**Kick-off: radio-controlled tracked stunt vehicle**

Our customer is a toy importer who supplies two discount chains and reopens our price every year. He wants a tracked stunt vehicle for children from eight up, 50,000 a year. Ex-works cost is to be €14 at most, without transmitter and charging lead, which he buys elsewhere.

What it must do:

- Drive either way up, with at least 12 mm of air under the body each time.
- Reach 10 km/h on a hard floor, climb a 20° ramp and turn on the spot.
- When upright, let the front of each track rise at least 35 mm by itself over an obstacle, left and right separately, and come back straight. This is the stunt on the box.
- Take a sideways knock of 50 N at the front end of a track without damage.
- Suffer no harm when a track is blocked.
- Run 12 minutes at 7.4 V and 20 W. The charging lead suits a two-cell lithium pack and ends in an XT30 connector.
- Answer a 2.4 GHz transmitter at 30 m, and stop when the signal is lost.

Limits:

- At rest it fits a carton space of 320 x 250 x 110 mm.
- It weighs no more than 0.9 kg with its pack.
- It is used on floors and dry paths, with dust and grit.
- EN 71-1 and EN 62115 apply. The battery may be reached only with a tool.

We have moulding presses, a toolroom, printing, painting, ultrasonic welding and hand assembly lines. Our regular suppliers do stampings, die castings, turned and cold-formed parts, sintered parts, springs, rubber, cut foam, circuit boards, motors and battery packs.

Please come back with a layout, the main sizes, and an open list of what still has to be tested.

---

## What the brief asks in newtons

I size at 0.9 kg, or 8.8 N.

- **Ramp:** 8.8 N x sin 20° = 3.0 N from both belts, plus rolling losses.
- **Turning on the spot:** with friction of 0.8 and 204 mm of belt on the floor, the resisting moment is 0.8 x 8.8 x 0.204 / 4 = 0.36 N m. Belts 170 mm apart must each pull 2.1 N.
- **Front end at rest:** a quarter of the weight, 2.2 N.
- **Knock:** 50 N sideways at the front axle.

## A body that stays off the floor both ways up

The belts must stand above and below the body. I hang a flat body, about 45 mm thick, between two pods with 204 mm between axles. The belt is 88 mm over its cleats at the front and 66 mm at the rear as moulded.

| Choice | Taken | Also weighed | Why it loses |
|---|---|---|---|
| Rear wheel | small, belt radius 25.9 mm | as large as the front, 38.2 mm | the same speed needs 20.6:1 instead of 14:1 |
| Rising front | short sprung arm, axle 59 mm from its hinge | whole pod swinging on the drive axis, 157 mm back | holding 2.2 N takes 0.35 N m instead of 0.13, and drive torque acts on the same axis |
| Motors | in the body | in the pods | 38.4 mm between the pod plates less a 29.2 mm motor leaves 9.2 mm; the gearbox is 11.3 mm thick |
| Track | one moulded belt | linked track | at the belt's tooth pitch, 75 links and pins a side |
| Tension | the belt's own stretch | sprung tensioner | more pieces on each side, against a €14 aim |

## Keeping the belt taut while the front rises

Each arm swings 45°, which lifts its axle 43 mm. Its hinge lies 6 mm above the line of the axles. A roller in its tail swings down into the lower run and takes up belt as the front wheel comes back. Stretch stays between 1.5 and 2% over the whole lift, so the lift needs no adjuster. TPE sets under lasting stretch, though: if warm storage leaves the belt slack, it needs a tensioner.

The arm spring is 1.4 mm wire on a 12 mm mean diameter, with 6.1 turns. Its rate is 206,000 x 1.4⁴ / (64 x 12 x 6.1) = 0.17 N m per radian. Wound up by 50°, it holds 0.147 N m against the 0.13 needed. The pod's front screw pillars pass through curved slots in the arm, and the slot ends are its stops.

## Fourteen to one, through the pod's mount

A 260 motor turns at 20,000 rpm. One stage of 14:1 with a 10-tooth pinion would need 140 teeth, 84 mm across at module 0.6. Two stages of 10:36 give 12.96:1. A train of 25, 32 and 27 teeth, module 0.8, carries the drive along the pod and brings it to 14:1.

The sprocket has 20 pockets at 8.14 mm, so one turn moves 163 mm of belt.

| | Needed at each sprocket | Available |
|---|---|---|
| Ramp, before losses | 0.039 N m | 0.05 N m rated (4.5 mN m x 14 x 80%) |
| Turn on the spot | 0.055 N m | 0.15 N m peak |

Free speed is 14 km/h. At rated torque the motor drops to about 16,300 rpm, which is 11.4 km/h.

The output shaft runs in two bronze bushes, their centres 19.9 mm apart. It overhangs to the clutch gear, whose side force bends it with 67 MPa at the root of its hexagon and 72 MPa in the outer bush.

## When a track is blocked

A stalled motor would bring about 0.27 N m to the output shaft. A spring-loaded dog on six 35° ramps lets go at about 0.18 N m; I estimate 0.14 to 0.21 with varying friction, still to be tested. At 0.21 N m the 10-tooth gear in the box sees 19.4 N on 4 mm of face, about 32 MPa with a form factor of 0.25. Without the clutch it would see 42.

## How a pod hangs on the body

A 50 N knock at 157 mm is 7.9 N m. If the rear of the three mounting screws took it alone, 20.8 mm from the trunnion's far edge, it would carry 380 N. So the pod's floor there is 2.5 mm thick, and dogs take the drive torque.

The gearbox lid is one channel 110 mm long. It lies in notched ribs of both body halves, the outermost 98 mm apart, which turns the knock into 90 N at the front end and 40 N at the rear. No body screw carries it.

Each pod's frame is symmetric about its centre line and has two hinge seats, so left and right share cover and housing. The price aim decides this: it saves two large tools.

Hinge pin and rear pin stand 145 mm apart, and I expect ±0.26 mm of scatter between two mouldings. The cover therefore has a round seat on the rear pin and a slot, 3.04 x 3.54 mm, on the hinge pin.

## Pieces, materials and processes

At 50,000 a year, moulding carries nearly everything.

| Pieces | Material | Process, and what it asks |
|---|---|---|
| Body shells, deck panel, louvres, battery door | ABS | moulded; 1.5 mm walls, drafted |
| Pod covers and housings, arm halves, front wheels, gear covers | ABS | moulded; two slides for the wheel's groove |
| Gear cases and lids | PA6-GF30 | moulded; stiff, as the pod hangs on them |
| Pinions, output and clutch gears, clutch dogs, sprockets, knee rollers | acetal | moulded; gates off the thrust faces |
| Compound and idler gears, clutch hubs | PA6 | moulded; nylon teeth and ramps always meet acetal ones |
| Belts | TPE | moulded, parted on the middle plane |
| Output shafts | C10C steel | cold formed, knurled, plated |
| Front axles | 11SMnPb30 steel | turned, tapped at both ends |
| Arm and clutch springs | spring steel | coiled |
| Receiver board; battery pad | FR4; foam | etched and soldered; die cut |

Bought: motors, pack, switch, lamps, connectors, bushes, standard pins, screws and washers, a clip and a threaded insert.

## Power and wires

20 W at 7.4 V is 2.7 A, or 0.54 Ah in 12 minutes. Two 14500 cells give 0.6 Ah. Both motors starting draw 14.8 A at 7.4 V, so pack and XT30 are rated at 15 A. A full pack at 8.4 V could drive 16.8 A, so the board must ramp starts as it does reversals.

The board sits in the nose under ABS, which doesn't screen its printed antenna. The switch carries only the gate current of the main transistor. No wire crosses a moving joint. At rated torque each motor loses 1.5² A² x 1 ohm = 2.3 W, so its can stands bare over slots in the belly, and slots in the tail let the air out.

## Building it, and changing the battery

1. Build each gearbox from the motor outward, grease it and close it.
2. Lay board and gearboxes in the lower shell, plug in the leads and close the body with six screws.
3. Build each pod on its trunnion: housing, clutch, gears, sprocket, arm, cover.
4. Stretch the belts on. They come off the same way.
5. Plug in the pack, lay it in its bay and shut the door.

The battery door has two tongues and one screw, which a clip keeps captive.

## Check against the brief

- **Carton space:** met. 284 x 223 x 92 mm with the belts stretched on, against 320 x 250 x 110 mm.
- **Mass:** estimated at 700 g; to be weighed.
- **Air under the body:** met, 18 mm upright and 15 mm inverted against 12 mm. The belt guards beside the tracks stand only about 6 mm off the floor; the customer must say whether his 12 mm counts there, which would mean cutting them back.
- **Speed:** met by calculation at 7.4 V, 11.4 km/h at rated torque against 10 km/h. With the pack down to 6 V it is about 9 km/h.
- **Ramp:** 3.9 N of pull against 3.0 N leaves 0.9 N for rolling and belt losses; to be tested.
- **Turning on the spot:** met by calculation: 0.055 N m is above rated torque but below the peak of 0.15 N m.
- **Front rise:** not met yet. The travel is 43 mm, but at full lift the spring pushes back with 0.28 N m / 46 mm = 6 N at the axle, against 2.2 N of standing load. The run at the obstacle has to supply the rest; to be tested. Even 35 mm takes 0.25 N m / 50 mm = 5 N, more than the 4.4 N that both fronts carry together. Before release the arm spring must become softer, with more wind-up, so that it still holds the front at rest but at 35 mm pushes back with less than 3.4 N, which is all that both fronts carry at the estimated 700 g. Upside down the arms rest on their stops and don't spring. That each arm comes back straight against belt drag and grit is to be tested.
- **Knock:** to be tested.
- **Blocked track:** to be tested. At its low limit the clutch may slip just under peak torque. While it slips the motor draws nearly 5 A; its PTC must be shown to trip before the winding burns.
- **Running time:** to be tested. 0.54 of 0.6 Ah leaves only a tenth for what the cells lose at 2.7 A and for the charge left at cut-off. If it falls short, the cells must hold more.
- **XT30 connection:** met, a two-cell pack with an XT30 plug.
- **Radio range and stop on lost signal:** to be tested.
- **Grit:** covers but no seals; to be tested.
- **EN 71-1 and EN 62115:** to be tested; the door needs a screwdriver.
- **€14:** not costed; a priced parts list is due before release. Shared pod mouldings, moulded gears, passive arms and the missing tensioner serve it.

Two more weak spots remain. Between arm roller and sprocket no roller carries the lower run: pushed up 3 mm, its lugs rub on the pod's frame wall. If a loaded run shows wear there, the wall needs rollers. At the very end of the pin scatter the arm just brushes the cover; their gap of 0.2 mm must grow past that scatter. The model still has the stiffer arm spring and lacks the extra clearance between arm and cover.

design.py (build123d, millimetres) builds the pieces and their assembly, and ends with product, the parts list, where each made piece names the folder of its shop programs. Its other words: bodies: what moves as one, the first standing still; joins: how the copies of a body hold; joints: a tree, each at 0 in the pose drawn; holds_by: the pair that keeps a setting, or hand, or load; stops: copies that meet at the end of a range; loops: pins that close a linkage; couples: gears, screws, belts and cables; rolls: how it runs on the floor; springs: their two ends; cables: drawn only; order: each copy with the way it comes from, and how far; show: about six seconds of the product at work; along: threaded on before the wire is fixed; bends: pressed aside as the other moves; limbs: a latch, tab or flap that bends as part of its piece; yearly: how many are made in a year; spec: the ratings, loads, sizes and flows of such a product; turn: leaves its place by turning; drives: what moves each axis. Part 1 of 3:

FILE: design.py
"""Radio-controlled tracked stunt vehicle: an armoured body between two belt pods with sprung front arms."""
import functools
import math

from build123d import *


# ---------------------------------------------------------------- skeleton
WHEELBASE = 204
FRONT_R, REAR_R = 44, 33            # over the cleats
TRACK_Y = 85
HINGE_U, HINGE_V = 59, 6            # arm hinge behind the front axle; it lies above the line of the axles, so that the belt stays taut as the arm lifts
ARM_LIFT = 45
TILT = math.degrees(math.asin((FRONT_R - REAR_R) / WHEELBASE))
SIDES = LEFT, RIGHT = -1, 1

# ---------------------------------------------------------------- mouldings and their screws
WALL = 1.5
DRAFT, BOSS_DRAFT = 1, 0.6
BEVEL = 25                          # slope of the flanks of a relief
POST_R, PILOT_R = 2.8, 1.08         # boss for a 2.6 tapping screw
TUBE_R, TUBE_SOCKET = 4.15, 1.2     # screw tube, and the socket that centres it on its post
HEAD_ROOM_R, SHANK_ROOM_R = 2.7, 1.42
RUNNING, SLIP, TIGHT, PLAY = 0.2, 0.04, -0.04, 0.15   # on the diameter of a moulded bore, and of a pin's free and pressed seat; at a locating face
STUB_ROOM = 0.6                     # for the stub that a gate leaves
PIN_LEAD = 0.7                      # mouth of a seat that is closed blind over its pin
SEAT_SLOT = 0.5                     # a slotted seat is so much longer than it is wide
LAY_PIN, IDLER_PIN, HINGE_PIN, REAR_PIN, ROLLER_PIN = (2, 14), (3, 12), (3, 45), (4, 45), (3, 30)   # each lies captive between two blind seats
PIN_FLOAT = 0.2                     # at each end of a pin
WASHER = 9, 3.2, 0.8
THIRDS = 0, 120, 240

# ---------------------------------------------------------------- belt
BELT_W, BELT_T = 32, 2              # as moulded, in Shore 70 A
CLEATS, CLEAT_H = 44, 7
CLEAT = [(-0.6, 6, 31.6), (2.4, 2.7, 28.4), (CLEAT_H, 1.2, 22.5)]   # height, thickness, width
BELT_TEETH, TOOTH_H, TOOTH_W, LUG_H = 75, 2, 16, 5              # inner teeth, each with a guide lug in its middle
FRONT_IN, REAR_IN = FRONT_R - CLEAT_H - BELT_T, REAR_R - CLEAT_H - BELT_T
# The wheels stretch the belt by 1.6%, to the sprocket's pitch of 8.14; over the arm's whole lift the stretch stays between 1.5 and 2%.
FRONT_FIT, REAR_FIT = FRONT_IN + 2.2, REAR_IN + 0.9

# ---------------------------------------------------------------- wheels
WHEEL_W, WHEEL_HUB_W = 8.5, 13.5    # half widths
GROOVE_W, GROOVE_FLOOR_W = 2.9, 1.9
GROOVE_DEPTH = LUG_H + 0.7          # from the inside of the belt
WHEEL_R = FRONT_FIT - TOOTH_H
FRONT_GROOVE, REAR_GROOVE = FRONT_FIT - GROOVE_DEPTH, REAR_FIT - GROOVE_DEPTH
POCKETS, POCKET_DEPTH, SPOKES = 20, TOOTH_H + 0.3, 6
WEB_HOLES, WEB_HOLE_R = [(19.5 * math.cos(math.pi * (2 * k + 1) / SPOKES), 19.5 * math.sin(math.pi * (2 * k + 1) / SPOKES)) for k in range(SPOKES)], 7.5
AXLE_D, AXLE_L, AXLE_THREAD, AXLE_TAP_DEPTH = 5, 35, 2.5, 7.5
KNEE, KNEE_R, KNEE_HUB_W = (82, -20.3), 8.3, 9.5                # roller in the arm's tail, round which the lower run bends
KNEE_GROOVE = KNEE_R + TOOTH_H - GROOVE_DEPTH
WHEEL_GATE_R, GATE_RIB_TOP = 5.8, WHEEL_HUB_W - 0.1             # front wheel and sprocket are gated on a rib, outside the thrust bosses

# ---------------------------------------------------------------- gearing
BOX_MODULE, PINION_TEETH, WHEEL_TEETH, SHIFT = 0.6, 10, 36, 0.3
POD_MODULE, CLUTCH_TEETH, IDLER_TEETH, SPROCKET_TEETH = 0.8, 25, 32, 27
RATIO = (WHEEL_TEETH / PINION_TEETH) ** 2 * SPROCKET_TEETH / CLUTCH_TEETH
BOX_STEP = BOX_MODULE * (PINION_TEETH + WHEEL_TEETH) / 2 + 0.1
IDLER_U = WHEELBASE - POD_MODULE * (SPROCKET_TEETH + IDLER_TEETH) / 2 - 0.1
DRIVE_U = IDLER_U - POD_MODULE * (CLUTCH_TEETH + IDLER_TEETH) / 2 - 0.1
POD_GEAR_W, IDLER_W, IDLER_HUB_END = (-18.6, -13.6), (-18.8, -14.2), -21.8
SHAFT_D, SHAFT_HEX = 3.95, 3.4
SHAFT_Y = 26.3, 56.5, 66            # inner end, start of the hexagon, outer end
PINION_Y, COMPOUND_Y, KNURL_Y = (31.8, 36.3), (31.9, 34.7, 39.3), (35.1, 39.4)
COMPOUND_WEB_Y, OUTPUT_WEB_Y = COMPOUND_Y[0] + 1.4, KNURL_Y[1] - 1.6   # sunk faces of the webs, which take the gates
COMPOUND_GATE_R, OUTPUT_GATE_R, STUB_GROOVE_W = 4.2, 5.4, 2.2   # each gate's stub runs in a groove of the case

# ---------------------------------------------------------------- slip clutch
# The gear keeps its place; a light dog slides in its skirt. With 31 N on the crests of the greased ramps it ratchets at about 0.18 N m,
# where a stalled motor brings 0.27.
RAMPS, RAMP_H, RAMP_R, RAMP_ANGLE = 6, 0.8, 5.5, 35
CLUTCH_FACE, CLUTCH_SEAT, CLUTCH_END = -26.7, -15.1, -9.6       # hub's flange, gear's web, hub's end
STEM_R, SKIRT_R = (3.35, 3.2), (7.1, 8.6)
CLUTCH_DOG_BACK, CLUTCH_LUG_W = CLUTCH_FACE + 2.2, 3
CLUTCH_WIRE, CLUTCH_SPRING_D, CLUTCH_COILS, CLUTCH_FREE = 1.2, 12, 3, 14.2

# ---------------------------------------------------------------- gear case: x from the output axis, z outward from the middle of the body
LAY_X, MOTOR_X = -BOX_STEP, -2 * BOX_STEP
MOTOR_D, MOTOR_L, MOTOR_BOSS, MOTOR_BACK = 23.8, 26.9, (6.15, 1.7), (10, 2.3)   # the catalogue sizes of a 260 motor
MOTOR_HOLES = [(0, s * 8.5) for s in SIDES]                     # M2, in its face
MOTOR_Y, CASE_RIM, TRUNNION_END = 29.8, 39.6, 51.2
CASE_FLOOR, LID_TOP = MOTOR_Y + WALL, CASE_RIM + WALL
CASE_R, TRUNNION_R = 13.3, 12.2
CASE_OUTLINE = [(-79, 8), (LAY_X, CASE_R), (0, CASE_R), (19, 4.2)]   # circles: end of the stay, both large gears, tail
CASE_NOSE, STAY_FOOT = -45, 36.3    # ahead of its nose the lid runs on as a channel, the stay, past the battery bay
CASE_SCREWS = [(-39.8, 0), (16.2, 0)]
TRUNNION_SCREWS = [(8.6 * math.cos(math.radians(a)), 8.6 * math.sin(math.radians(a))) for a in THIRDS]
SPOKE_W, DOG_R, DOG_H = 2.8, (6.2, 10.3), 3.2   # dogs of the pod between the spokes of the trunnion carry the pod's torque
# Notched bulkheads of both shells take the pod's pitch and side loads in their own plane: x, inner end, inner face of the notch
BULKHEADS = [(20.5, 20, MOTOR_Y), (CASE_NOSE + 1.2, 16, MOTOR_Y), (-74, 31.5, STAY_FOOT), (-78, 31.5, STAY_FOOT)]
BUSH_BORE, BUSH_D, BUSH_L, BUSH_LEAD = 4, 8, 4, 1.1   # ISO 2795 bush 4 x 8 x 4
LAY_PIN_Y = 28.2, 28.2 + LAY_PIN[1] + 2 * PIN_FLOAT

# ---------------------------------------------------------------- pod: u from the front axle, v across the runs, z away from the middle of the belt
PLATE_IN, PLATE_OUT = 19.2, 21.2
TONGUE_TOP, MIDDLE_TOP, STEP_TOP, ARMOUR_TOP, PANEL_TOP, HUB_TOP = 23.4, 24.4, 25.1, 26.2, 23.7, 24.4
TAIL_R, SLOT_FLOOR = 21.5, 21.9
PIN_END = REAR_PIN[1] / 2 + PIN_FLOAT   # floor of the blind pin holes
POD_SCREWS = [(50, 16.5), (50, -16.5), (116.5, 13.4), (116.5, -13.4)]
POD_JOIN, CUP_JOIN = -1, 4          # where tubes and posts meet
GEAR_COVER_W = -13.4, -11.9
GEAR_COVER_SCREWS = [(137, 6.5), (137, -6.5)]
CUP_IN, CUP_OUT = -6, -4.5
DRUM_R, DRUM_TOP, SPIGOT_R, SPIGOT_END, BULGE_R, BULGE_TOP = 15.6, 29.5, 14.1, 37.5, 14, 25.5
SPIGOT_FLOOR, SPIGOT_FLOOR_T = TRACK_Y - TRUNNION_END, 2.5      # the whole pod hangs on this floor and its three screws
IDLER_PIN_END, IDLER_SEAT = 25.6, -15.2
PLATE = [(8.4, 14.6), (23.5, 19.4), (29.5, 26.8), (57, 26.2), (65, 35), (73, 35), (104, 33.7), (108, 29.8), (153, 28.3), (160, 21.8), (196, 19.5)]
FRAME_WALL, FRAME_T = [(93, 19), (97, 23.2), (183, 18.3)], 1.7
TONGUE = [(8.6, 14.4), (24, 19.2), (33, 19.2)]
ARMOUR = [(24.2, 19.3), (29.8, 26.4), (92, 24.8), (101, 12.6), (134.5, 5.8)]
ARMOUR_ROOM = [(11, 12.6), (25.5, 17), (31.5, 23.8), (90.5, 22.3), (99, 10.4), (131, 3.8)]
RAIL_ROOM = [(56, 22.2), (89.5, 21.4), (94, 15), (94, 11), (56, 13.6)]
CHANNEL = [(22, 18.2), (44, 15.2), (46.5, 12), (88, 8.3)]
TONGUE_STEP = [(20, 17.6), (26, 17.6), (26, 11), (31, 8)]
CHANNEL_STEP = [(59, 11.2), (86, 8.8)], [(67.5, 5)]
WEDGE = [(86, 6), (121, 1.6)]
STUDS = [[(20, 5.2), (25.5, 4.2)], [(58, 4.6), (63, 3.8)]]
DIMPLES = [[(38.5, 4.8), (43.5, 3.8)], [(75.5, 4.2), (80, 3)]]
STRIPE, STRIPE_PITCH = [(61.5, 22.2), (66.5, 22), (70.8, 15.3), (65.8, 15.5)], (11.8, -0.5)
VENT, VENT_PITCH = [(64.5, 27.6), (69, 27.5), (75.5, 32.8), (71, 32.9)], (11.8, -0.4)
PANEL = [(96, 13), (107, 22.6), (138, 21.4), (144.5, 12.2), (190, 8.6), (WHEELBASE, 7.6)]
PANEL_GROOVE = [(97.5, 17.5), (105.5, 24.6), (139, 23.2), (143, 17), (120, 15)]
PANEL_ROOM = [(100, 10.5), (108, 20.2), (136.8, 19.2), (143.2, 10.2), (190, 6.7), (WHEELBASE, 5.8)]
WING_ROOM = [(102, 13), (108.5, 19.4), (136.2, 18.4), (141, 10.6), (139.5, 8), (128, 8.6)]
LINE = [(103, 12.9), (111, 19.4), (138, 18), (143, 10.3), (185, 6.3), (187.5, 4.6), (185, 3.2), (140.3, 7.2), (135.6, 15), (112.6, 16.6), (108, 11.8)]
SLOT = [(134.3, 5.2), (146, 5), (150.5, 2.6), (187, 2.2)]
COIL_RIBS = 163.5, 2.6, 5           # first, pitch, count
ROLLER = (165.5, 12.8), 8.2
SCALE = [(177.5, 15), (183.5, 20), (191, 19.6), (192.5, 15.5), (185, 11)]
INNER_PANEL = [(101, 12), (108, 21.2), (139, 19.8), (145, 11)]
INNER_PANEL_ROOM = [(102, 9.5), (109, 19.2), (138, 17.8), (142, 11.5)]
INNER_SCALES = [[(190, 14), (196, 19), (209, 19.5), (213.5, 13), (208, 6.5), (197, 8)], [(215, 12), (219.5, 13), (223.5, 5), (223.5, 1), (211.5, 1), (210.3, 5.5)]]

# ---------------------------------------------------------------- arm
DISC_R, ARM_TAIL_R = 32.6, 27.6
ARM_WALL_U, ARM_WALL_V = (28, 64), 25
ARM_RIM, ARM_EDGE, ARM_IN, ARM_OUT = 14.2, 16.2, 17.2, 18.7
ARM_BEVEL, RING_R, BOSS_R, HUB_R = 6.3, 19.6, 10.6, 5.7
BOSS_TOP, ARM_HUB_TOP = 20.4, 23
AXLE_SEAT = AXLE_L / 2 + WALL
NOTCHES = [(88, 9), (-88, 9), (152, 9), (-152, 9)]              # angle, width
BARREL = (30, 44.5), 27, 4.5        # from and to, place, radius
COLLARS = (29.7, 31.7), (36.2, 38.2), (42.8, 44.8)              # round the barrel: the outer half has only the first
HUB_BAR = [(4, -3.2), (7, -3.2), (7, 3.2), (4, 3.2)], 21.8
INNER_BANDS = [(9.5, 13.8), (RING_R - 0.4, 24)]                 # raised bands round the inner hub
PISTON_ROD = [(44, 25.8), (56, 25.8), (56, 28.9), (44, 28.9)]
ARM_SCREWS, ARM_JOIN = [(77.5, 0), (41.5, -6.5)], POD_JOIN
LOBE_R, LOBE_L = 5.8, 14            # carries the knee roller's pin
SPRING_WIRE, SPRING_R, SPRING_PITCH, SPRING_LEGS, SPRING_TURNS, SPRING_FREE = 1.4, 6, 2.15, (19, 13), 6, -50
SPRING_W = -16.2

# ---------------------------------------------------------------- body: z from the seam
# rows: x, half width at the seam, height of the side, half width of the top, height of the top
FRONT_ROWS = [(-116, 30.5, 7, 28, 9.5), (-111, 31.8, 9.5, 29, 12.5), (-79, 38.5, 18, 34.5, 22.1), (-69, 41.5, 19.5, 37.5, 24.6), (-63, 42.5, 20.5, 38, 26),
              (-50, 43, 20.5, 38, 26.3), (-44, 45.7, 20, 41, 26.4), (-28, 45.7, 20, 40, 26.7), (-9, 28, 21, 21, 26.5), (23, 21.5, 20.5, 14, 25.7), (30, 15, 19.5, 8.5, 24), (57, 9, 14, 5.5, 18)]
KEEL_ROWS = [(-120, 7, 6.5, 5.5, 8.8), (-113, 9, 11.5, 7.2, 13.8), (-98, 9.6, 16.5, 8, 18.6), (-89, 9.8, 17.5, 8.2, 20.4)]
SILL_ROWS = [(-114.5, 32.6, 5, 30, 7.2), (-79, 41, 9.5, 38.5, 12.5), (-64, 43.4, 10.5, 40.5, 14)]
BASE_ROWS = [(-34, 46.3, 9, 42, 16.5), (60, 46.3, 9, 42, 16.5), (79, 45, 7.5, 41, 13), (85, 42, 4, 39, 7.5)]
HAUNCH_ROWS = [(19.5, 41, 15.5, 27, 21.4), (26, 41, 15.5, 26, 21), (44, 40, 15, 23, 18.2), (57, 38, 14, 22, 17.2)]
BELLY_ROWS = [(-116, 30.5, 1.5, 27.5, 2.8), (-110, 33.7, 2.4, 28, 4.8), (-79, 41, 10, 34, 16.5), (-70, 42.5, 11, 37, 18.5), (-50, 43, 11, 38, 18.5), (-44, 45.7, 11, 40.5, 18.5),
              (-34, 46.3, 11, 41.5, 18.5), (22, 46.3, 11, 41.5, 18.5), *BASE_ROWS[1:]]
CHIN_ROWS = [(-120, 7, 1.4, 5.5, 2.6), (-112, 9, 3.5, 7, 5.6), (-96, 9.5, 8.5, 7.5, 11.2)]
BLEND = 0.3                         # share of a facet that the rounding of its edge takes
SHELF, BELLY = BASE_ROWS[0][4], BELLY_ROWS[3][4]
WINDOW = [(-88.5, 8.3), (-80.5, 9), (-80.5, 21.5), (-63, 26.7), (-27, 27.5), (-12, 13.8), (19, 7)]
# reliefs on one side of the upper shell: outline, height
RELIEFS = [([(-112.5, 9.5), (-112.5, 17), (-109.5, 21), (-93.5, 22), (-93.5, 9.5)], 0.7), ([(-94, 9), (-94, 21.5), (-85, 21.5), (-81, 18), (-81, 9.4), (-88.8, 8.7)], 1.5),
           ([(-115, 24), (-115, 27.4), (-111, 28.4), (-82, 33.3), (-82, 23.4), (-88, 23.8)], 0.9), ([(-81, 23.6), (-81, 33.8), (-77.8, 34.5), (-77.8, 24.2)], 0.4),
           ([(47, 9.5), (60.5, 5.5), (83, 3.5), (83, 18), (63, 19.5), (61.5, 13.5)], 1.4), ([(57.5, 27), (63, 23), (83, 21), (83, 38), (62, 39.5)], 0.9),
           ([(35.5, 35), (38.8, 35), (48, 19), (45, 19)], 0.8), ([(44.5, 36), (48, 36), (60.5, 16), (57.3, 16)], 0.8), ([(27, 35.5), (27, 38), (52, 38), (53, 35.5)], 0.5),
           ([(48.8, 32.5), (50.5, 29.8), (60, 29.8), (60.5, 32.5)], 0.6)]
HAUNCH_DIMPLE = (26.5, 29.5), 1.3
TAIL_VENTS, TAIL_VENT = [(BASE_ROWS[-1][0] - 1, 6 * k) for k in range(-4, 5)], (5, 2.6, 4.2)   # let the motors' air out
DIAMOND = [(31, 6.5), (38, 7), (55, 4.8), (58, 2)]
NOSE_NOTCH = [(-118, 10.5), (-118, 23), (-110.5, 22.6), (-113.5, 17.5), (-113.5, 10.5)]
BODY_SCREWS = [(x, s * y) for x, y in ((-98, 17), (-41, 34), (70, 17)) for s in SIDES]
BODY_JOIN = 1
DECK_SCREWS = [(-55, -19), (-55, 19), (4.5, 0)]
DECK_LAMP = -40, 0
DECK_SIDE = [(-90, 19.2), (-63, 23.4), (-50, 24.6), (21, 24.6)]
DECK_TOP = 26, 26.5
DECK_PLATES = [[(-51, 7), (-63.5, 12.5), (-63.5, 29), (-45.5, 29), (-45.5, 17), (-31.5, 9)], [(-14, 8.3), (-29, 13), (-29, 29), (8, 16)]]
DECK_ROOM = [(-49, 8.3), (-61.5, 13.8), (-61.5, 24.8), (-47.5, 25), (-47.5, 15.8), (-33.5, 7.8)]
DECK_STUDS = [[(-27, 5), (-21, 4)], [(11, 3.8), (16, 3)]]
DECK_DIMPLE, DECK_WINDOW = [(-5.5, 3.9), (0.5, 3)], [(-43.3, 4.3), (-36.7, 3.4)]
PIPE = (-76.5, 10.5), 5.5, 1.7      # centre, bend radius, pipe radius
CYLINDER_BLOCK = [(-86.5, 3.4), (-86.5, 7.4), (-77, 7.4), (-77, 3.4)]
PULLEYS = [((-67.5, 18.5), 3.2), ((-74.5, 20.6), 1.9)]
ENGINE_BOLTS = [(-68.6, 13.9), (-71.8, 17.6), (-71.6, 22)]
PULLEY_PLATE = [(-79, 20), (-69, 12.5), (-65, 15), (-65, 22), (-71, 23.2)]
LOUVRE = [(-17.5, 41.5), (-17.5, 37), (-8.4, 28.4), (18.8, 22.8), (18.8, 41.5)]
SLATS = [(21, 21.4), (31.6, 21.8), (32.1, 19.9), (36, 20.3), (36.5, 18.2), (43, 18.6)]
LOUVRE_PEGS = [(-11, 38.3), (7, 38.3)]

# ---------------------------------------------------------------- electrics
BAY_X, BAY_Y, BAY_ROOF, BAY_WALL = (-28.5, 6.5), 34, 1.5, 1.6   # wide enough for a finger on each side of the plug
DOOR_END, DOOR_Y, DOOR_SCREW, DOOR_SEAT, DOOR_FLOOR = 18.5, 36, (13, 0), 14.6, 1.7
CLIP, WAIST = (4.5, 1.9, 0.5), (1.85, 2.7)   # an E-clip DIN 6799 1.9 on its waist keeps the door's screw captive
INSERT_TOP = DOOR_SEAT - 0.8
TONGUES_Y, TONGUE_W = (-16, 16), 8
PACK, PACK_Y = (29, 53, 15), -7     # two 14500 cells side by side
PACK_RIBS_Y = -26, -9
PAD = 20, 40, 5
BAY_MID = sum(BAY_X) / 2
SOCKET_AT, SOCKET, SOCKET_FLANGE = (BAY_MID, 27.5), (7.2, 12.2), 1.5   # its flange is trapped by two ribs of the upper shell
XT30, XT30_PITCH, PLUG_GRIP = (5.2, 10.2, 6), 5, 11.5           # nose of an XT30 plug
SWITCH_AT, SWITCH, SWITCH_TRAVEL, SWITCH_PITCH, KNOB = (-59, 29), (12.8, 6.8, 6.4), 2.2, 4.7, (3, 4)
SWITCH_SEAT = BELLY - KNOB[1] - 0.2   # the knob stays within the belly
SWITCH_BACK = SWITCH_SEAT - SWITCH[2]
SWITCH_SCREWS = [(SWITCH_AT[0] + s * 9.6, SWITCH_AT[1]) for s in SIDES]
MOTOR_VENTS, MOTOR_VENT = [(23 + 3.4 * k, s * y) for k in range(5) for y in (8, 21) for s in SIDES], (1.6, 10)
BELLY_LAMP, LAMP_SEAT = (-59, -28), BELLY - 4.4
BOARD_ORIGIN, BOARD_DEPTH = (-65, 1.75), 9
BOARD_ENDS, BOARD_W, BOARD_T = (-27, 31), 42, 1.6
BOARD_SCREWS, BOARD_RESTS = [(24, -17.2), (-3, 17)], [(27.5, 11.5), (-16, -17)]
MOTOR_HEADERS, VH_PITCH, VH_TOP = [(24.5, -7.5), (24.5, 4)], 3.96, 16.5
LAMP_HEADERS, SWITCH_HEADER, XH_PITCH, XH_TOP = [(-1.6, -16.2), (-8.6, -16.2)], (5.5, 15.5), 2.5, 9.5
BATTERY_PADS = [(23.9, 17.5), (28.7, 17.5)]
MOTOR_LUG = 4, 13.4, -25            # the two terminals of a motor


# ================================================================ shapes that several pieces share
def sin(angle):
    return math.sin(math.radians(angle))


def cos(angle):
    return math.cos(math.radians(angle))


def tan(angle):
    return math.tan(math.radians(angle))


def polar(radius, angle, at=(0, 0)):
    return at[0] + radius * cos(angle), at[1] + radius * sin(angle)


def flip(points):
    return [(x, -y) for x, y in reversed(points)]


def both(half):
    """The outline of which half is the side above the x axis."""
    return [*half, *flip(half)]


def around(at, length, width):
    return box(at[0] - length / 2, at[0] + length / 2, at[1] - width / 2, at[1] + width / 2)


def pair(points):
    return [points, flip(points)]


def box(x0, x1, y0, y1):
    return [(x0, y0), (x1, y0), (x1, y1), (x0, y1)]


def row(points, pitch, count):
    return [[(x + k * pitch[0], y + k * pitch[1]) for x, y in points] for k in range(count)]


def turn(points, angle, at=(0, 0)):
    return [(at[0] + x * cos(angle) - y * sin(angle), at[1] + x * sin(angle) + y * cos(angle)) for x, y in points]


def inset(points, distance):
    """The outline with each side moved inward."""
    corners = [Vector(*p) for p in points]
    sides = list(zip(corners, corners[1:] + corners[:1]))
    hand = math.copysign(1, sum(a.cross(b).Z for a, b in sides))
    normals = [Vector(0, 0, hand).cross(b - a).normalized() for a, b in sides]
    moved = [p + (m + n) * (distance / (1 + m.dot(n))) for p, m, n in zip(corners, normals[-1:] + normals, normals)]
    return [(p.X, p.Y) for p in moved]


def pad(points, z0, z1, slope=DRAFT):
    """A drafted pad or pocket that has the outline at z0 and narrows toward z1."""
    with BuildPart() as part:
        for z in (z0, z1):
            with BuildSketch(Plane.XY.offset(z)):
                Polygon(*inset(points, abs(z - z0) * tan(slope)), align=None)
        loft(ruled=True)
    return part.part


def prism(points, plane, start, end):
    with BuildPart() as part:
        with BuildSketch(plane.offset(start)):
            Polygon(*points, align=None)
        extrude(amount=end - start, dir=plane.z_dir)
    return part.part


def turned(profile, at=(0, 0)):
    """A body of revolution from (radius, z) corners."""
    with BuildPart() as part:
        with BuildSketch(Plane.XZ):
            Polygon(*profile, align=None)
        revolve(axis=Axis.Z)
    return Pos(*at) * part.part


def cone(at, radius, z0, z1, slope=DRAFT):
    """A drafted round boss or recess that has the radius at z0 and narrows toward z1."""
    return turned([(0, z0), (radius, z0), (radius - abs(z1 - z0) * tan(slope), z1), (0, z1)], at)


def ring(at, inner, outer, z0, z1, slope=DRAFT):
    lean = abs(z1 - z0) * tan(slope)
    return turned([(inner, z0), (outer, z0), (outer - lean, z1), (inner + lean, z1)], at)


def seat(at, diameter, mouth, floor, lead=0.3, slope=0, flare=0.3):
    """A hole for a pin, bush or screw, with a lead-in at its mouth."""
    r, start = diameter / 2, mouth + math.copysign(lead, floor - mouth)
    return turned([(0, mouth), (r + flare, mouth), (r, start), (r - abs(floor - start) * tan(slope), floor), (0, floor)], at)


def blind_seat(at, pin, mouth, floor):
    """The seat that is closed over a standing pin."""
    return seat(at, pin[0] + SLIP, mouth, floor, PIN_LEAD, flare=PIN_LEAD)


def slotted_seat(at, pin, mouth, floor, toward):
    """A blind seat that is drawn out toward a second pin, so that the distance between the two may vary."""
    width, angle = pin[0] + SLIP, math.degrees(math.atan2(toward[1] - at[1], toward[0] - at[0]))
    with BuildPart() as part:
        with BuildSketch(Plane.XY.offset(mouth)):
            SlotCenterToCenter(SEAT_SLOT, width)
        extrude(amount=floor - mouth)
        with BuildSketch(Plane.XY.offset(mouth)):
            SlotCenterToCenter(SEAT_SLOT, width + 2 * PIN_LEAD)
        extrude(amount=PIN_LEAD, taper=45)
    return Pos(*at) * Rot(0, 0, angle) * part.part


def post_radius(length):
    return POST_R + abs(length) * tan(BOSS_DRAFT)


def post(at, root, tip):
    return cone(at, post_radius(tip - root), root, tip, BOSS_DRAFT)


def pilot(at, tip, floor):
    return seat(at, 2 * PILOT_R, tip, floor, slope=BOSS_DRAFT)


def tube_radius(z, end):
    return TUBE_R + (z - end + TUBE_SOCKET) * tan(BOSS_DRAFT)


def tube(at, root, end):
    return cone(at, tube_radius(root, end), root, end - TUBE_SOCKET, BOSS_DRAFT)


def tube_bore(at, face, end):
    """Socket, screw hole and head recess of a screw tube that rests on a post at z = end."""
    rim, floor = end - TUBE_SOCKET, end + WALL
    return turned([(0, rim), (POST_R + 0.25, rim), (POST_R + 0.05, end), (SHANK_ROOM_R, end), (SHANK_ROOM_R, floor), (HEAD_ROOM_R, floor),
                   (HEAD_ROOM_R + (face - floor) * tan(BOSS_DRAFT), face), (0, face)], at)


def chain(circles):
    """The outline round circles (x, radius) on the x axis, from the front to the rear."""
    angles = [math.degrees(math.acos((r0 - r1) / (x1 - x0))) for (x0, r0), (x1, r1) in zip(circles, circles[1:])]
    on = lambda k, angle: polar(circles[k][1], angle, (circles[k][0], 0))
    with BuildSketch() as sketch:
        with BuildLine():
            ThreePointArc(on(0, angles[0]), on(0, 180), on(0, -angles[0]))
            ThreePointArc(on(-1, -angles[-1]), on(-1, 0), on(-1, angles[-1]))
            for s in SIDES:
                for k, angle in enumerate(angles):
                    Line(on(k, s * angle), on(k + 1, s * angle))
                for k, (a, b) in enumerate(zip(angles, angles[1:]), 1):
                    ThreePointArc(on(k, s * a), on(k, s * (a + b) / 2), on(k, s * b))
        make_face()
    return sketch.sketch


def link(x0, r0, x1, r1):
    """Two circles on the x axis and their tangents."""
    return chain([(x0, r0), (x1, r1)])


def chain_slab(circles, levels):
    """A chain outline lofted through levels of (z, inset)."""
    with BuildPart() as part:
        loft([Pos(0, 0, z) * chain([(x, r - d) for x, r in circles]) for z, d in levels], ruled=True)
    return part.part


def slab(x0, r0, x1, r1, levels):
    return chain_slab([(x0, r0), (x1, r1)], levels)


def blended(corners):
    """A closed section whose corners are rounded, all but the first and the last."""
    corners = [Vector(p) for p in corners]
    edges, last = [], corners[0]
    for before, corner, after in zip(corners, corners[1:], corners[2:]):
        reach = BLEND * min((corner - before).length, (after - corner).length)
        start, end = (corner + (p - corner).normalized() * reach for p in (before, after))
        edges += [Edge.make_line(last, start), Edge.make_bezier(start, corner, end)]
        last = end
    return Face(Wire(edges + [Edge.make_line(last, corners[-1]), Edge.make_line(corners[-1], corners[0])]))


def hull(rows, wall=0.0):
    """An armoured body with blended edges through rows; with a wall, the room inside it."""
    sections = []
    for k, (x, width, side, top, height) in enumerate(rows):
        steps = [(a, b) for a, b in zip(rows, rows[1:]) if rows[k] in (a, b)]
        across, up = (wall * max(math.hypot(1, (b[i] - a[i]) / (b[0] - a[0])) for a, b in steps) for i in (1, 4))
        end, foot = (k == 0) - (k == len(rows) - 1), -6 if wall else 0
        side = min(side - up / 2, height - up - 0.8)
        half = [(width - across - foot * tan(2), foot), (width - across - side * tan(2), side), (min(top - across * 0.6, width - across - 1.5), height - up)]
        corners = [(x + end * (wall + z * tan(2)), y, z) for y, z in half + [(-y, z) for y, z in reversed(half)]]
        sections.append(blended(corners))
    with BuildPart() as part:
        loft(sections, ruled=True)
    return part.part


def gear_outline(module, teeth, shift=0.0, phase=0.0):
    """Involute teeth of 20 degrees; phase is in pitches, and 0 puts a tooth on the x axis."""
    pitch = module * teeth / 2
    base, root, tip = pitch * cos(20), pitch + module * (shift - 1.25), pitch + module * min(shift + 1, 1.2)
    involute = lambda r: math.degrees(math.sqrt((r / base) ** 2 - 1) - math.acos(base / r))
    half = math.degrees((module * (math.pi / 2 + 2 * shift * tan(20)) - 0.02) / (2 * pitch)) + involute(pitch)
    start = max(base, root)
    flank = [(r, half - involute(r)) for r in (start + (tip - start) * f for f in (0, 0.15, 0.4, 0.7, 1))]
    edges, step = [], 360 / teeth
    for middle in ((k + phase) * step for k in range(teeth)):
        rise, fall = ([polar(r, middle + way * a) for r, a in flank] for way in (-1, 1))
        feet = [polar(root, middle + a) for a in (-flank[0][1], flank[0][1], step - flank[0][1])]
        edges += [Edge.make_spline(rise), Edge.make_line(rise[-1], fall[-1]), Edge.make_spline(fall[::-1]), Edge.make_line(feet[1], feet[2])]
        if root < base:
            edges += [Edge.make_line(feet[0], rise[0]), Edge.make_line(fall[0], feet[1])]
    return Face(Wire(edges))


def teeth_between(z0, z1, *sizes, **more):
    with BuildPart() as part:
        extrude(Pos(0, 0, z0) * gear_outline(*sizes, **more), amount=z1 - z0, dir=(0, 0, 1))
    return part.part


# ================================================================ belt and wheels
BELT_RUN = WHEELBASE * cos(TILT)
BELT_FRONT, BELT_REAR = FRONT_IN + BELT_T / 2, REAR_IN + BELT_T / 2
BELT_REAR_ARC, BELT_FRONT_ARC = BELT_REAR * math.radians(90 - TILT), BELT_FRONT * math.radians(90 + TILT)
BELT_LOOP = 2 * (BELT_REAR_ARC + BELT_RUN + BELT_FRONT_ARC)


def on_belt(share):
    """The place a share of the loop from its rear end: x along the belt, z outward from its middle line."""
    hand, s = (1, share * BELT_LOOP) if share <= 0.5 else (-1, (1 - share) * BELT_LOOP)
    run = min(max(s - BELT_REAR_ARC, 0), BELT_RUN) / BELT_RUN
    angle = math.degrees(min(s, BELT_REAR_ARC) / BELT_REAR + max(s - BELT_REAR_ARC - BELT_RUN, 0) / BELT_FRONT)
    at = polar(BELT_REAR + run * (BELT_FRONT - BELT_REAR), hand * angle, (WHEELBASE * (1 - run), 0))
    return Location(Plane(at, x_dir=polar(1, hand * angle + 90), z_dir=polar(1, hand * angle)))


def block(sections):
    """Centred rectangles (z, length, width), lofted."""
    with BuildPart() as part:
        for z, length, width in sections:
            with BuildSketch(Plane.XY.offset(z)):
                Rectangle(length, width)
        loft(ruled=True)
    return part.part


def make_belt():
    face, half = BELT_T / 2, BELT_W / 2
    cleat = block([(face + z, length, width) for z, length, width in CLEAT])
    # Teeth and lugs run through the parting plane, so both halves of the mould draw straight off them.
    tooth = block([(-face + 0.3, 2.8, TOOTH_W), (-face - TOOTH_H, 1.8, TOOTH_W - 0.6)]) + block([(-face + 0.3, 4.2, 4.5), (-face - LUG_H, 2.4, 2.8)])
    with BuildPart() as belt:
        extrude(link(0, FRONT_IN + BELT_T, WHEELBASE, REAR_IN + BELT_T), amount=half, both=True)
        add(slab(0, FRONT_IN, WHEELBASE, REAR_IN, [(-half, -0.7), (-WHEEL_W - 0.5, 0), (WHEEL_W + 0.5, 0), (half, -0.7)]), mode=Mode.SUBTRACT)
        add([on_belt(k / CLEATS) * cleat for k in range(CLEATS)] + [on_belt(k / BELT_TEETH) * tooth for k in range(BELT_TEETH)])
    return belt.part


def grooved_rim(outer, inner, floor, land=0):
    """Half the section of a rim with a guide groove, from the web outward; land: how deep the groove's flanks are square."""
    flank = [(outer, GROOVE_W)] + [(outer - land, GROOVE_W)] * bool(land) + [(floor, GROOVE_FLOOR_W)]
    return [(floor - WALL, WALL / 2), (floor - WALL + 0.1, GROOVE_FLOOR_W + WALL), (inner - 0.1, GROOVE_W + 1.4), (inner, WHEEL_W), (outer - 0.1, WHEEL_W), *flank]


def gate_rib(foot):
    """The rib beside a hub that takes the gate, so that its stub stands clear of the thrust face."""
    return pad(box(3.3, WHEEL_GATE_R + 0.9, -WALL / 2, WALL / 2), GATE_RIB_TOP, foot, -BOSS_DRAFT)


def make_front_wheel():
    bore = (AXLE_D + RUNNING) / 2
    half = [(bore + 0.13, WHEEL_HUB_W), (bore + 1.6, WHEEL_HUB_W), (bore + 1.8, WALL / 2), *grooved_rim(WHEEL_R, WHEEL_R - WALL, FRONT_GROOVE)]
    with BuildPart() as wheel:
        add(turned([(bore, 0), *both(half)]))
        add([pad(turn(box(bore + 1.2, FRONT_GROOVE - 1, -0.7, 0.7), 360 * k / SPOKES), 0, s * 3.2) for k in range(SPOKES) for s in SIDES])
        with Locations(*WEB_HOLES):
            Hole(WEB_HOLE_R)
        add(gate_rib(0))
    return wheel.part


def make_knee_roller():
    bore = (ROLLER_PIN[0] + RUNNING) / 2
    half = [(bore + 0.1, KNEE_HUB_W), (3.1, KNEE_HUB_W), (3.2, GROOVE_FLOOR_W + 1.2), (KNEE_R - 1.5, GROOVE_W + 1.2), (KNEE_R - 1.4, WHEEL_W), (KNEE_R - 0.1, WHEEL_W),
            (KNEE_R, GROOVE_W), (KNEE_GROOVE, GROOVE_FLOOR_W)]
    with BuildPart() as roller:
        add(turned([(bore, 0), *both(half)]))
    return roller.part


def make_sprocket():
    rim = grooved_rim(REAR_FIT, REAR_FIT - POCKET_DEPTH - 1.1, REAR_GROOVE, POCKET_DEPTH + 0.3)
    (low, high), bore = POD_GEAR_W, (REAR_PIN[0] + RUNNING) / 2
    hub = [(11.9, -WALL / 2), (11.75, high), (9, high), (9, low), (3.9, low), (3.8, low - 0.3), (bore + 0.15, low - 0.3), (bore, -2.7), (bore + 0.15, WHEEL_HUB_W), (3.6, WHEEL_HUB_W),
           (3.9, low + WALL), (8.2, low + WALL), (8.3, high + WALL), (10.3, high + WALL), (10.45, WALL / 2)]
    pocket = both([(REAR_FIT - POCKET_DEPTH, 1.4), (REAR_FIT + 0.5, 2)])
    with BuildPart() as sprocket:
        add(turned(both(rim) + hub))
        add(teeth_between(low, high, POD_MODULE, SPROCKET_TEETH, phase=0.5) - cone((0, 0), 8.7, low, high))
        add([pad(turn(box(3.3, 11, -0.65, 0.65), a), low + 1, -1, BOSS_DRAFT) - ring((0, 0), 8.6, 12, low, high + 1, 0) for a in THIRDS])
        add([pad(turn(pocket, 360 * k / POCKETS), s * (WHEEL_W + 0.2), s * (GROOVE_W - 0.2), BOSS_DRAFT) for k in range(POCKETS) for s in SIDES], mode=Mode.SUBTRACT)
        add(gate_rib(low + 1))
    return sprocket.part


AXLE_DRILL_DEPTH = AXLE_TAP_DEPTH + 1.5


def make_front_axle():
    with BuildPart() as axle:
        Cylinder(AXLE_D / 2, AXLE_L)
        chamfer(axle.edges().filter_by(GeomType.CIRCLE), 0.3)
        for s in SIDES:
            with Locations(Plane((0, 0, s * AXLE_L / 2), z_dir=(0, 0, s))):
                Hole(AXLE_THREAD / 2, AXLE_TAP_DEPTH)
    return axle.part


# ================================================================ arm
HINGE = HINGE_U, HINGE_V
SLOT_TUBE_R, SLOT_POST_R = tube_radius(ARM_OUT, POD_JOIN), post_radius(ARM_OUT + POD_JOIN)
ROLLER_PIN_END = ROLLER_PIN[1] / 2 + PIN_FLOAT


def from_hinge(at):
    """Distance and direction of a place from the arm's hinge."""
    return math.dist(at, HINGE), math.degrees(math.atan2(at[1] - HINGE_V, at[0] - HINGE_U))


def arm_slots(radius, play=0.3):
    """The slots in which the pod's front pillars run; their ends are the arm's stops."""
    with BuildSketch() as sketch:
        for distance, start in map(from_hinge, POD_SCREWS[:2]):
            short = math.degrees(0.28 / distance)
            with BuildLine(mode=Mode.PRIVATE):
                path = CenterArc(HINGE, distance, start + short, ARM_LIFT - 2 * short)
            SlotArc(path, 2 * (radius + play))
    return sketch.sketch


def lobe(levels):
    """The lobe of the arm's tail that reaches out to the knee roller."""
    return Pos(*KNEE) * Rot(0, 0, from_hinge(KNEE)[1]) * slab(-LOBE_L, LOBE_R, 0, LOBE_R, levels)


def barrel(radius, start, end, side):
    """One half of the dummy damper on the arm's edge."""
    place = side * BARREL[1]
    with BuildPart() as part:
        with Locations(((start + end) / 2, place, ARM_RIM)):
            Cylinder(radius, end - start, rotation=(0, 90, 0))
        add(pad(box(start, end, place - 6, place + 6), ARM_RIM, ARM_OUT + 1, 4), mode=Mode.INTERSECT)
    return part.part


def arm_half(collars):
    """What the outer and the inner half of an arm have in common."""
    centre, (start, end) = (0, 0), BARREL[0]
    face = lambda levels: slab(0, DISC_R, HINGE_U, ARM_TAIL_R, levels)
    walls = [pad(p, ARM_IN + 0.3, 0, BOSS_DRAFT) & face([(0, 0.4), (ARM_EDGE, 0.4), (ARM_OUT - 0.4, ARM_BEVEL)]) for p in pair(box(*ARM_WALL_U, ARM_WALL_V - WALL, ARM_WALL_V))]
    swing = cone(HINGE, math.dist(PLATE[0], HINGE) + 0.6, BOSS_TOP + 0.1, ARM_OUT, 3)
    with BuildPart() as half:
        add([face([(ARM_RIM, 0), (ARM_EDGE, 0.08), (ARM_OUT, ARM_BEVEL)]), lobe([(ARM_RIM, 0), (ARM_OUT, 0.15)])])
        add([barrel(BARREL[2], start, end, s) for s in SIDES] + [barrel(BARREL[2] + 0.3, *collar, s) for collar in collars for s in SIDES] + [pad(p, ARM_RIM, ARM_OUT - 1, 12) for p in pair(PISTON_ROD)])
        add([face([(ARM_RIM, WALL), (ARM_IN, ARM_BEVEL + 0.7)]), lobe([(ARM_RIM, WALL), (ARM_IN, WALL + 0.1)])], mode=Mode.SUBTRACT)
        add([pad(p, ARM_RIM, ARM_EDGE + 0.5, 15) for p in pair(box(start + WALL, end - WALL, ARM_WALL_V + 0.1, BARREL[1] + 2.8))], mode=Mode.SUBTRACT)
        add(walls)
        add([pad(turn(box(DISC_R - 1, DISC_R + 2, -w / 2, w / 2), a), ARM_OUT, ARM_RIM - 0.1, 2) for a, w in NOTCHES[2:]], mode=Mode.SUBTRACT)
        # hub with its bar, on a D-shaped boss
        add(cone(centre, RING_R + WALL, ARM_IN + 0.1, ARM_IN - 1.3, 20))
        add(slab(0, BOSS_R, 12, BOSS_R, [(ARM_OUT - 0.1, 0), (BOSS_TOP, 0.8)]) - swing - pad(box(8.2, 30, -15, 15), ARM_OUT - 0.2, BOSS_TOP + 1, 0))
        add([cone(centre, HUB_R + 0.1, ARM_OUT, ARM_HUB_TOP, 2), pad(HUB_BAR[0], ARM_OUT, HUB_BAR[1], 3)])
        add(turned([(0, ARM_IN - 1.3), (BOSS_R - 1.7, ARM_IN - 1.3), (BOSS_R - 1.8, ARM_IN + 0.6), (0, ARM_IN + 0.6)]), mode=Mode.SUBTRACT)
        # seats of the axle, the hinge pin and the roller's pin
        add([cone(centre, 4.4, ARM_OUT, WHEEL_HUB_W + 0.3), cone(HINGE, 5, ARM_IN + 0.1, 0, BOSS_DRAFT), cone(HINGE, 3.3, ARM_OUT - 0.1, PLATE_IN - 0.2),
             cone(KNEE, 3.1, ARM_IN + 0.1, KNEE_HUB_W + 0.2)])
        add([seat(centre, AXLE_D + 0.05, WHEEL_HUB_W + 0.3, AXLE_L / 2, 0.9), cone(centre, SHANK_ROOM_R, ARM_IN, ARM_HUB_TOP, 0), cone(centre, HEAD_ROOM_R + 0.1, ARM_HUB_TOP, AXLE_SEAT),
             seat(HINGE, HINGE_PIN[0] + RUNNING, PLATE_IN - 0.2, ARM_IN - 1), seat(HINGE, 3.55, 0, ARM_IN - 1, slope=BOSS_DRAFT), blind_seat(KNEE, ROLLER_PIN, KNEE_HUB_W + 0.2, ROLLER_PIN_END)], mode=Mode.SUBTRACT)
        # gaps between the plates of the rim
        add([pad(turn(box(DISC_R - ARM_BEVEL, DISC_R + 1, -w / 2, w / 2), a), ARM_EDGE - 1, ARM_OUT + 1, -3)
             - face([(ARM_RIM - 1, -2), (ARM_EDGE - 1.2, -1.3), (ARM_OUT - 0.6, ARM_BEVEL + 0.5)]) for a, w in NOTCHES], mode=Mode.SUBTRACT)
    return half.part


@functools.cache
def make_left_outer_arm():
    spoke = box(BOSS_R - 1.5, RING_R + 0.5, -2.9, 2.9)
    dish = ring((0, 0), BOSS_R + 0.1, RING_R, ARM_OUT, ARM_OUT - 1.3, BEVEL) - pad(box(0, 30, -BOSS_R - 0.2, BOSS_R + 0.2), ARM_IN, ARM_HUB_TOP, 0)
    with BuildPart() as arm:
        add(arm_half(COLLARS[:1]))
        add(dish - [pad(turn(spoke, a), ARM_IN, ARM_OUT + 0.1, 8) for a in (60, 120, 180, 240, 300)], mode=Mode.SUBTRACT)
        add([tube(at, ARM_IN + 0.1, ARM_JOIN) for at in ARM_SCREWS])
        add([tube_bore(at, ARM_OUT, ARM_JOIN) for at in ARM_SCREWS], mode=Mode.SUBTRACT)
        extrude(Pos(0, 0, ARM_RIM) * arm_slots(SLOT_TUBE_R), amount=6, dir=(0, 0, 1), mode=Mode.SUBTRACT)
    return arm.part


@functools.cache
def make_right_inner_arm():
    with BuildPart() as arm:
        add(arm_half(COLLARS))
        add([pad(turn(box(BOSS_R - 0.6, RING_R, -1.6, 1.6), a), ARM_OUT - 0.1, ARM_OUT + 0.4, BEVEL) for a in (120, 180, 240)])
        add([ring((0, 0), r0, r1, ARM_OUT - 0.1, ARM_OUT + 0.3, BEVEL) & pad(box(-30, 6, -30, 30), ARM_IN, ARM_HUB_TOP) for r0, r1 in INNER_BANDS])
        add([post(at, ARM_IN + 0.1, -ARM_JOIN) for at in ARM_SCREWS])
        add([pilot(at, -ARM_JOIN, ARM_IN - 1) for at in ARM_SCREWS], mode=Mode.SUBTRACT)
        extrude(Pos(0, 0, ARM_RIM) * arm_slots(SLOT_POST_R), amount=6, dir=(0, 0, 1), mode=Mode.SUBTRACT)
    return arm.part

def make_right_outer_arm():
    with BuildPart() as arm:
        add(make_left_outer_arm())
        mirror(about=Plane.XZ, mode=Mode.REPLACE)
    return arm.part


def make_left_inner_arm():
    with BuildPart() as arm:
        add(make_right_inner_arm())
        mirror(about=Plane.XZ, mode=Mode.REPLACE)
    return arm.part


# The first leg of the spring bears on the arm's rear post, the second on the pod's upper front post.
SPRING_REACH = SPRING_R + SPRING_WIRE / 2 + post_radius(15)
(ARM_POST_R, ARM_POST_ANGLE), (PILLAR_R, PILLAR_ANGLE) = from_hinge(ARM_SCREWS[0]), from_hinge(POD_SCREWS[0])
SPRING_START = ARM_POST_ANGLE + math.degrees(math.acos(SPRING_REACH / ARM_POST_R))
SPRING_WIND = 360 * SPRING_TURNS + PILLAR_ANGLE - math.degrees(math.acos(SPRING_REACH / PILLAR_R)) - SPRING_START
SPRING_H = SPRING_PITCH * SPRING_WIND / 360
SPRING_TIPS = [(*polar(SPRING_LEGS[0], SPRING_START - 90, polar(SPRING_R, SPRING_START)), 0),
               (*polar(SPRING_LEGS[1], SPRING_START + SPRING_WIND + 90, polar(SPRING_R, SPRING_START + SPRING_WIND)), SPRING_H)]


def make_arm_spring():
    coil = Edge.make_helix(SPRING_PITCH, SPRING_H, SPRING_R).rotate(Axis.Z, SPRING_START)
    with BuildPart() as spring:
        with BuildLine() as wire:
            leg = Line(SPRING_TIPS[0], coil @ 0)
            add([coil.trim(k / 12, (k + 1) / 12) for k in range(12)])
            Line(coil @ 1, SPRING_TIPS[1])
        with BuildSketch(Plane(leg @ 0, z_dir=leg % 0)):
            Circle(SPRING_WIRE / 2)
        sweep(path=wire.wire())
    return spring.part


# ================================================================ pod
TAIL, DRIVE, IDLER = (WHEELBASE, 0), (DRIVE_U, 0), (IDLER_U, 0)
SPIGOT_SCREWS = [(DRIVE_U + x, y) for x, y in TRUNNION_SCREWS]
HINGE_SEATS = [(HINGE_U, s * HINGE_V) for s in SIDES]           # left and right pod share their mouldings: the pin takes the upper seat


def frame_wall():
    """The U-shaped wall between cover and housing; its front corners are cut off, so that the belt's lugs find no edge."""
    inside = [(u if k < 2 else FRAME_WALL[2][0], v) for k, (u, v) in enumerate(inset(both(FRAME_WALL), FRAME_T)[:3])]
    half = inside + FRAME_WALL[::-1]
    return both(half)


@functools.cache
def pod_plate():
    """What the cover and the housing of a pod have in common: plate, armour, belt guards and frame wall."""
    lugs = [turn(box(TAIL_R - 3, TAIL_R + 1.4, -6, 6), a, TAIL) for a in (0, 64, -64)]
    with BuildPart() as plate:
        add([pad(both(PLATE), PLATE_IN, PLATE_OUT, 3), cone(TAIL, TAIL_R, PLATE_IN, PLATE_OUT, 3)] + [pad(lug, PLATE_IN, PLATE_OUT, 3) for lug in lugs])
        add([pad(both(TONGUE), PLATE_OUT - 0.1, TONGUE_TOP, 32), pad(both(ARMOUR), PLATE_OUT - 0.1, ARMOUR_TOP, 20), pad(frame_wall(), PLATE_IN + 0.1, 0.05, BOSS_DRAFT)])
        add([pad(both(CHANNEL), ARMOUR_TOP + 0.1, MIDDLE_TOP, 12), pad(both(TONGUE_STEP), ARMOUR_TOP + 0.1, TONGUE_TOP, 8)], mode=Mode.SUBTRACT)
        add(pad(both(CHANNEL_STEP[1] + CHANNEL_STEP[0]), MIDDLE_TOP - 0.1, STEP_TOP, 12))
        add([pad(both(STUDS[0]), TONGUE_TOP - 0.1, TONGUE_TOP + 0.8, 15), pad(both(STUDS[1]), MIDDLE_TOP - 0.1, MIDDLE_TOP + 0.8, 15)])
        add([pad(both(DIMPLES[0]), MIDDLE_TOP + 0.1, MIDDLE_TOP - 0.7, 15), pad(both(DIMPLES[1]), STEP_TOP + 0.1, STEP_TOP - 0.8, 15), pad(both(WEDGE), ARMOUR_TOP + 0.1, STEP_TOP, 15)]
            + [pad(p, PLATE_OUT + 0.1, PLATE_OUT - 0.8, 10) for vent in row(VENT, VENT_PITCH, 3) for p in pair(vent)], mode=Mode.SUBTRACT)
    return plate.part


def armour_rooms():
    """The hollows behind the armour, which leave the frame wall its root."""
    rear = pad(box(34, 140, -30, 30), PLATE_IN - 1, ARMOUR_TOP)
    rooms = pad(both(ARMOUR_ROOM), PLATE_IN, TONGUE_TOP - WALL, 8) + (pad(both(ARMOUR_ROOM), PLATE_IN, MIDDLE_TOP - WALL, 8) & rear)
    rooms += [pad(p, MIDDLE_TOP - WALL - 0.1, ARMOUR_TOP - WALL, 15) for p in pair(RAIL_ROOM)]
    rooms -= pad(inset(both(DIMPLES[0]), -1.8), MIDDLE_TOP - 1, MIDDLE_TOP - WALL - 0.7, 15)
    return rooms - pad(frame_wall(), PLATE_IN - 0.1, ARMOUR_TOP, -DRAFT)


def make_pod_cover():
    (roller, roller_r), (first, pitch, count) = ROLLER, COIL_RIBS
    with BuildPart() as cover:
        add(pod_plate())
        add([pad(p, PLATE_OUT + 0.1, PLATE_OUT - 0.7, 10) - pad(both(ARMOUR), PLATE_IN, ARMOUR_TOP, 0) for p in pair(PANEL_GROOVE)], mode=Mode.SUBTRACT)
        # dummy rollers, and the spoked cover of the sprocket
        add([ring((roller[0], s * roller[1]), roller_r - 2.6, roller_r, PLATE_OUT - 0.1, PLATE_OUT + 1.2, 15) for s in SIDES]
            + [cone((roller[0], s * roller[1]), 2.6, PLATE_OUT - 0.1, PLATE_OUT + 1.3, 15) for s in SIDES] + [pad(p, PLATE_OUT - 0.1, PLATE_OUT + 0.8, BEVEL) for p in pair(SCALE)])
        add([pad(turn(box(2, roller_r - 2, -0.6, 0.6), s * a, (roller[0], s * roller[1])), PLATE_OUT - 0.1, PLATE_OUT + 0.8, 10) for a in (30, 90, 150) for s in SIDES])
        add([ring(TAIL, 16, TAIL_R - 0.5, PLATE_OUT - 0.1, PLATE_OUT + 1.4, BEVEL)]
            + [pad(turn(box(6, 17.5, -1.6, 1.6), a, TAIL), PLATE_OUT - 0.1, PLATE_OUT + 1.7, 8) for a in (0, 60, 120, 240, 300)])
        add([pad(turn(box(18.6, TAIL_R + 0.5, -0.7, 0.7), a, TAIL), PLATE_OUT + 1.6, PLATE_OUT + 0.3, 5) for a in (20, -20, 46, -46, 88, -88)], mode=Mode.SUBTRACT)
        # rear panel with its raised lines, and the dummy damper in its slot
        add([pad(both(PANEL), PLATE_OUT - 0.8, PANEL_TOP, 18), cone(TAIL, 8.2, PLATE_OUT - 0.8, PANEL_TOP, 18), cone(TAIL, 3.9, PANEL_TOP - 0.1, HUB_TOP + 0.2, BEVEL)])
        add([pad(p, PANEL_TOP - 0.1, PANEL_TOP + 0.5, 10) for p in pair(LINE)] + [pad(p, ARMOUR_TOP - 0.1, ARMOUR_TOP + 0.3, 10) for s in row(STRIPE, STRIPE_PITCH, 3) for p in pair(s)])
        add(pad(both(SLOT), PANEL_TOP + 0.1, SLOT_FLOOR, 8), mode=Mode.SUBTRACT)
        add([pad(box(132, 145.5, -3.2, 3.2), SLOT_FLOOR - 0.1, PANEL_TOP + 0.3, 40), cone(DRIVE, 4.8, SLOT_FLOOR - 0.1, PANEL_TOP + 0.1, 10)]
            + [pad(rib, SLOT_FLOOR - 0.1, PANEL_TOP - 0.6, 8) for rib in row(box(first, first + 1.3, -2.8, 2.8), (pitch, 0), count)])
        # hollows, screw tubes and pin seats
        add(armour_rooms(), mode=Mode.SUBTRACT)
        add([pad(both(PANEL_ROOM), PLATE_IN, SLOT_FLOOR - 1.4, 10)] + [pad(p, SLOT_FLOOR - 1.5, PANEL_TOP - WALL, 10) for p in pair(WING_ROOM)], mode=Mode.SUBTRACT)
        add([tube(at, z, POD_JOIN) for at, z in zip(POD_SCREWS, (MIDDLE_TOP - 0.1, MIDDLE_TOP - 0.1, PANEL_TOP - 0.5, PANEL_TOP - 0.5))]
            + [tube(DRIVE, PLATE_OUT, CUP_JOIN), cone(TAIL, 4, PLATE_OUT, WHEEL_HUB_W + 0.3)] + [cone(at, 3.4, PIN_END + 0.3, PLATE_IN) for at in HINGE_SEATS])
        add([tube_bore(at, ARMOUR_TOP + 0.1, POD_JOIN) for at in POD_SCREWS] + [tube_bore(DRIVE, ARMOUR_TOP, CUP_JOIN), blind_seat(TAIL, REAR_PIN, WHEEL_HUB_W + 0.3, PIN_END)], mode=Mode.SUBTRACT)
        # The rear pin locates the cover; the hinge pin clocks it in a slot, whose rear end takes the belt's pull
        add([slotted_seat(at, HINGE_PIN, PLATE_IN, PIN_END, TAIL) for at in HINGE_SEATS], mode=Mode.SUBTRACT)
    return cover.part


def make_pod_housing():
    floor, idler_boss = SPIGOT_FLOOR - SPIGOT_FLOOR_T, 0.2 - IDLER_HUB_END
    seats = [(TAIL, REAR_PIN, PLATE_IN, PIN_END), (IDLER, IDLER_PIN, idler_boss, IDLER_PIN_END)] + [(at, HINGE_PIN, PLATE_IN, PIN_END) for at in HINGE_SEATS]
    with BuildPart() as housing:
        add(pod_plate())
        add([pad(both(INNER_PANEL), PLATE_OUT - 0.1, PANEL_TOP, BEVEL), cone(TAIL, 6, PLATE_OUT - 0.1, HUB_TOP, 15)] + [pad(p, PLATE_OUT - 0.1, PLATE_OUT + 1.1, BEVEL) for s in INNER_SCALES for p in pair(s)])
        # the drum and spigot that carry the pod, and the seat of the idler gear
        add([cone(DRIVE, DRUM_R, PLATE_OUT - 0.1, DRUM_TOP), cone(DRIVE, SPIGOT_R, DRUM_TOP - 0.1, SPIGOT_END), cone(IDLER, BULGE_R, PLATE_OUT - 0.1, BULGE_TOP, 3), cone(IDLER, 6.5, BULGE_TOP - 0.1, BULGE_TOP + 2, 3)])
        # hollows, posts and pin seats
        add(armour_rooms(), mode=Mode.SUBTRACT)
        add([pad(both(INNER_PANEL_ROOM), PLATE_IN, PANEL_TOP - WALL, BEVEL), cone(DRIVE, DRUM_R - 1.6, PLATE_IN, DRUM_TOP - WALL), cone(DRIVE, SPIGOT_R - 1.6, PLATE_IN, floor),
             cone(IDLER, BULGE_R - WALL, PLATE_IN, BULGE_TOP - WALL, 3)], mode=Mode.SUBTRACT)
        add([post(at, z, -POD_JOIN) for at, z in zip(POD_SCREWS, (MIDDLE_TOP - 0.1, MIDDLE_TOP - 0.1, PANEL_TOP - 0.5, PANEL_TOP - 0.5))]
            + [post(at, PANEL_TOP - 0.5, -GEAR_COVER_W[0]) for at in GEAR_COVER_SCREWS] + [cone(at, 3.4, PIN_END + 0.3, PLATE_IN) for at in HINGE_SEATS] + [cone(IDLER, 3.4, BULGE_TOP - 1, idler_boss)])
        add([pilot(at, -POD_JOIN, PLATE_OUT) for at in POD_SCREWS] + [pilot(at, -GEAR_COVER_W[0], PLATE_OUT + 0.3) for at in GEAR_COVER_SCREWS]
            + [seat(at, pin[0] + TIGHT, mouth, end) for at, pin, mouth, end in seats]
            + [cone(DRIVE, TRUNNION_R + 0.2, SPIGOT_END, SPIGOT_FLOOR, 4), cone(DRIVE, 3, floor, SPIGOT_FLOOR, 0)] + [cone(at, SHANK_ROOM_R, floor, SPIGOT_FLOOR, 0) for at in SPIGOT_SCREWS], mode=Mode.SUBTRACT)
        add(ring(DRIVE, *DOG_R, SPIGOT_FLOOR, SPIGOT_FLOOR + DOG_H, 3) - [pad(turn(box(0, TRUNNION_R, -SPOKE_W, SPOKE_W), a, DRIVE), SPIGOT_FLOOR, SPIGOT_END, -1.5) for a in THIRDS])
    return housing.part
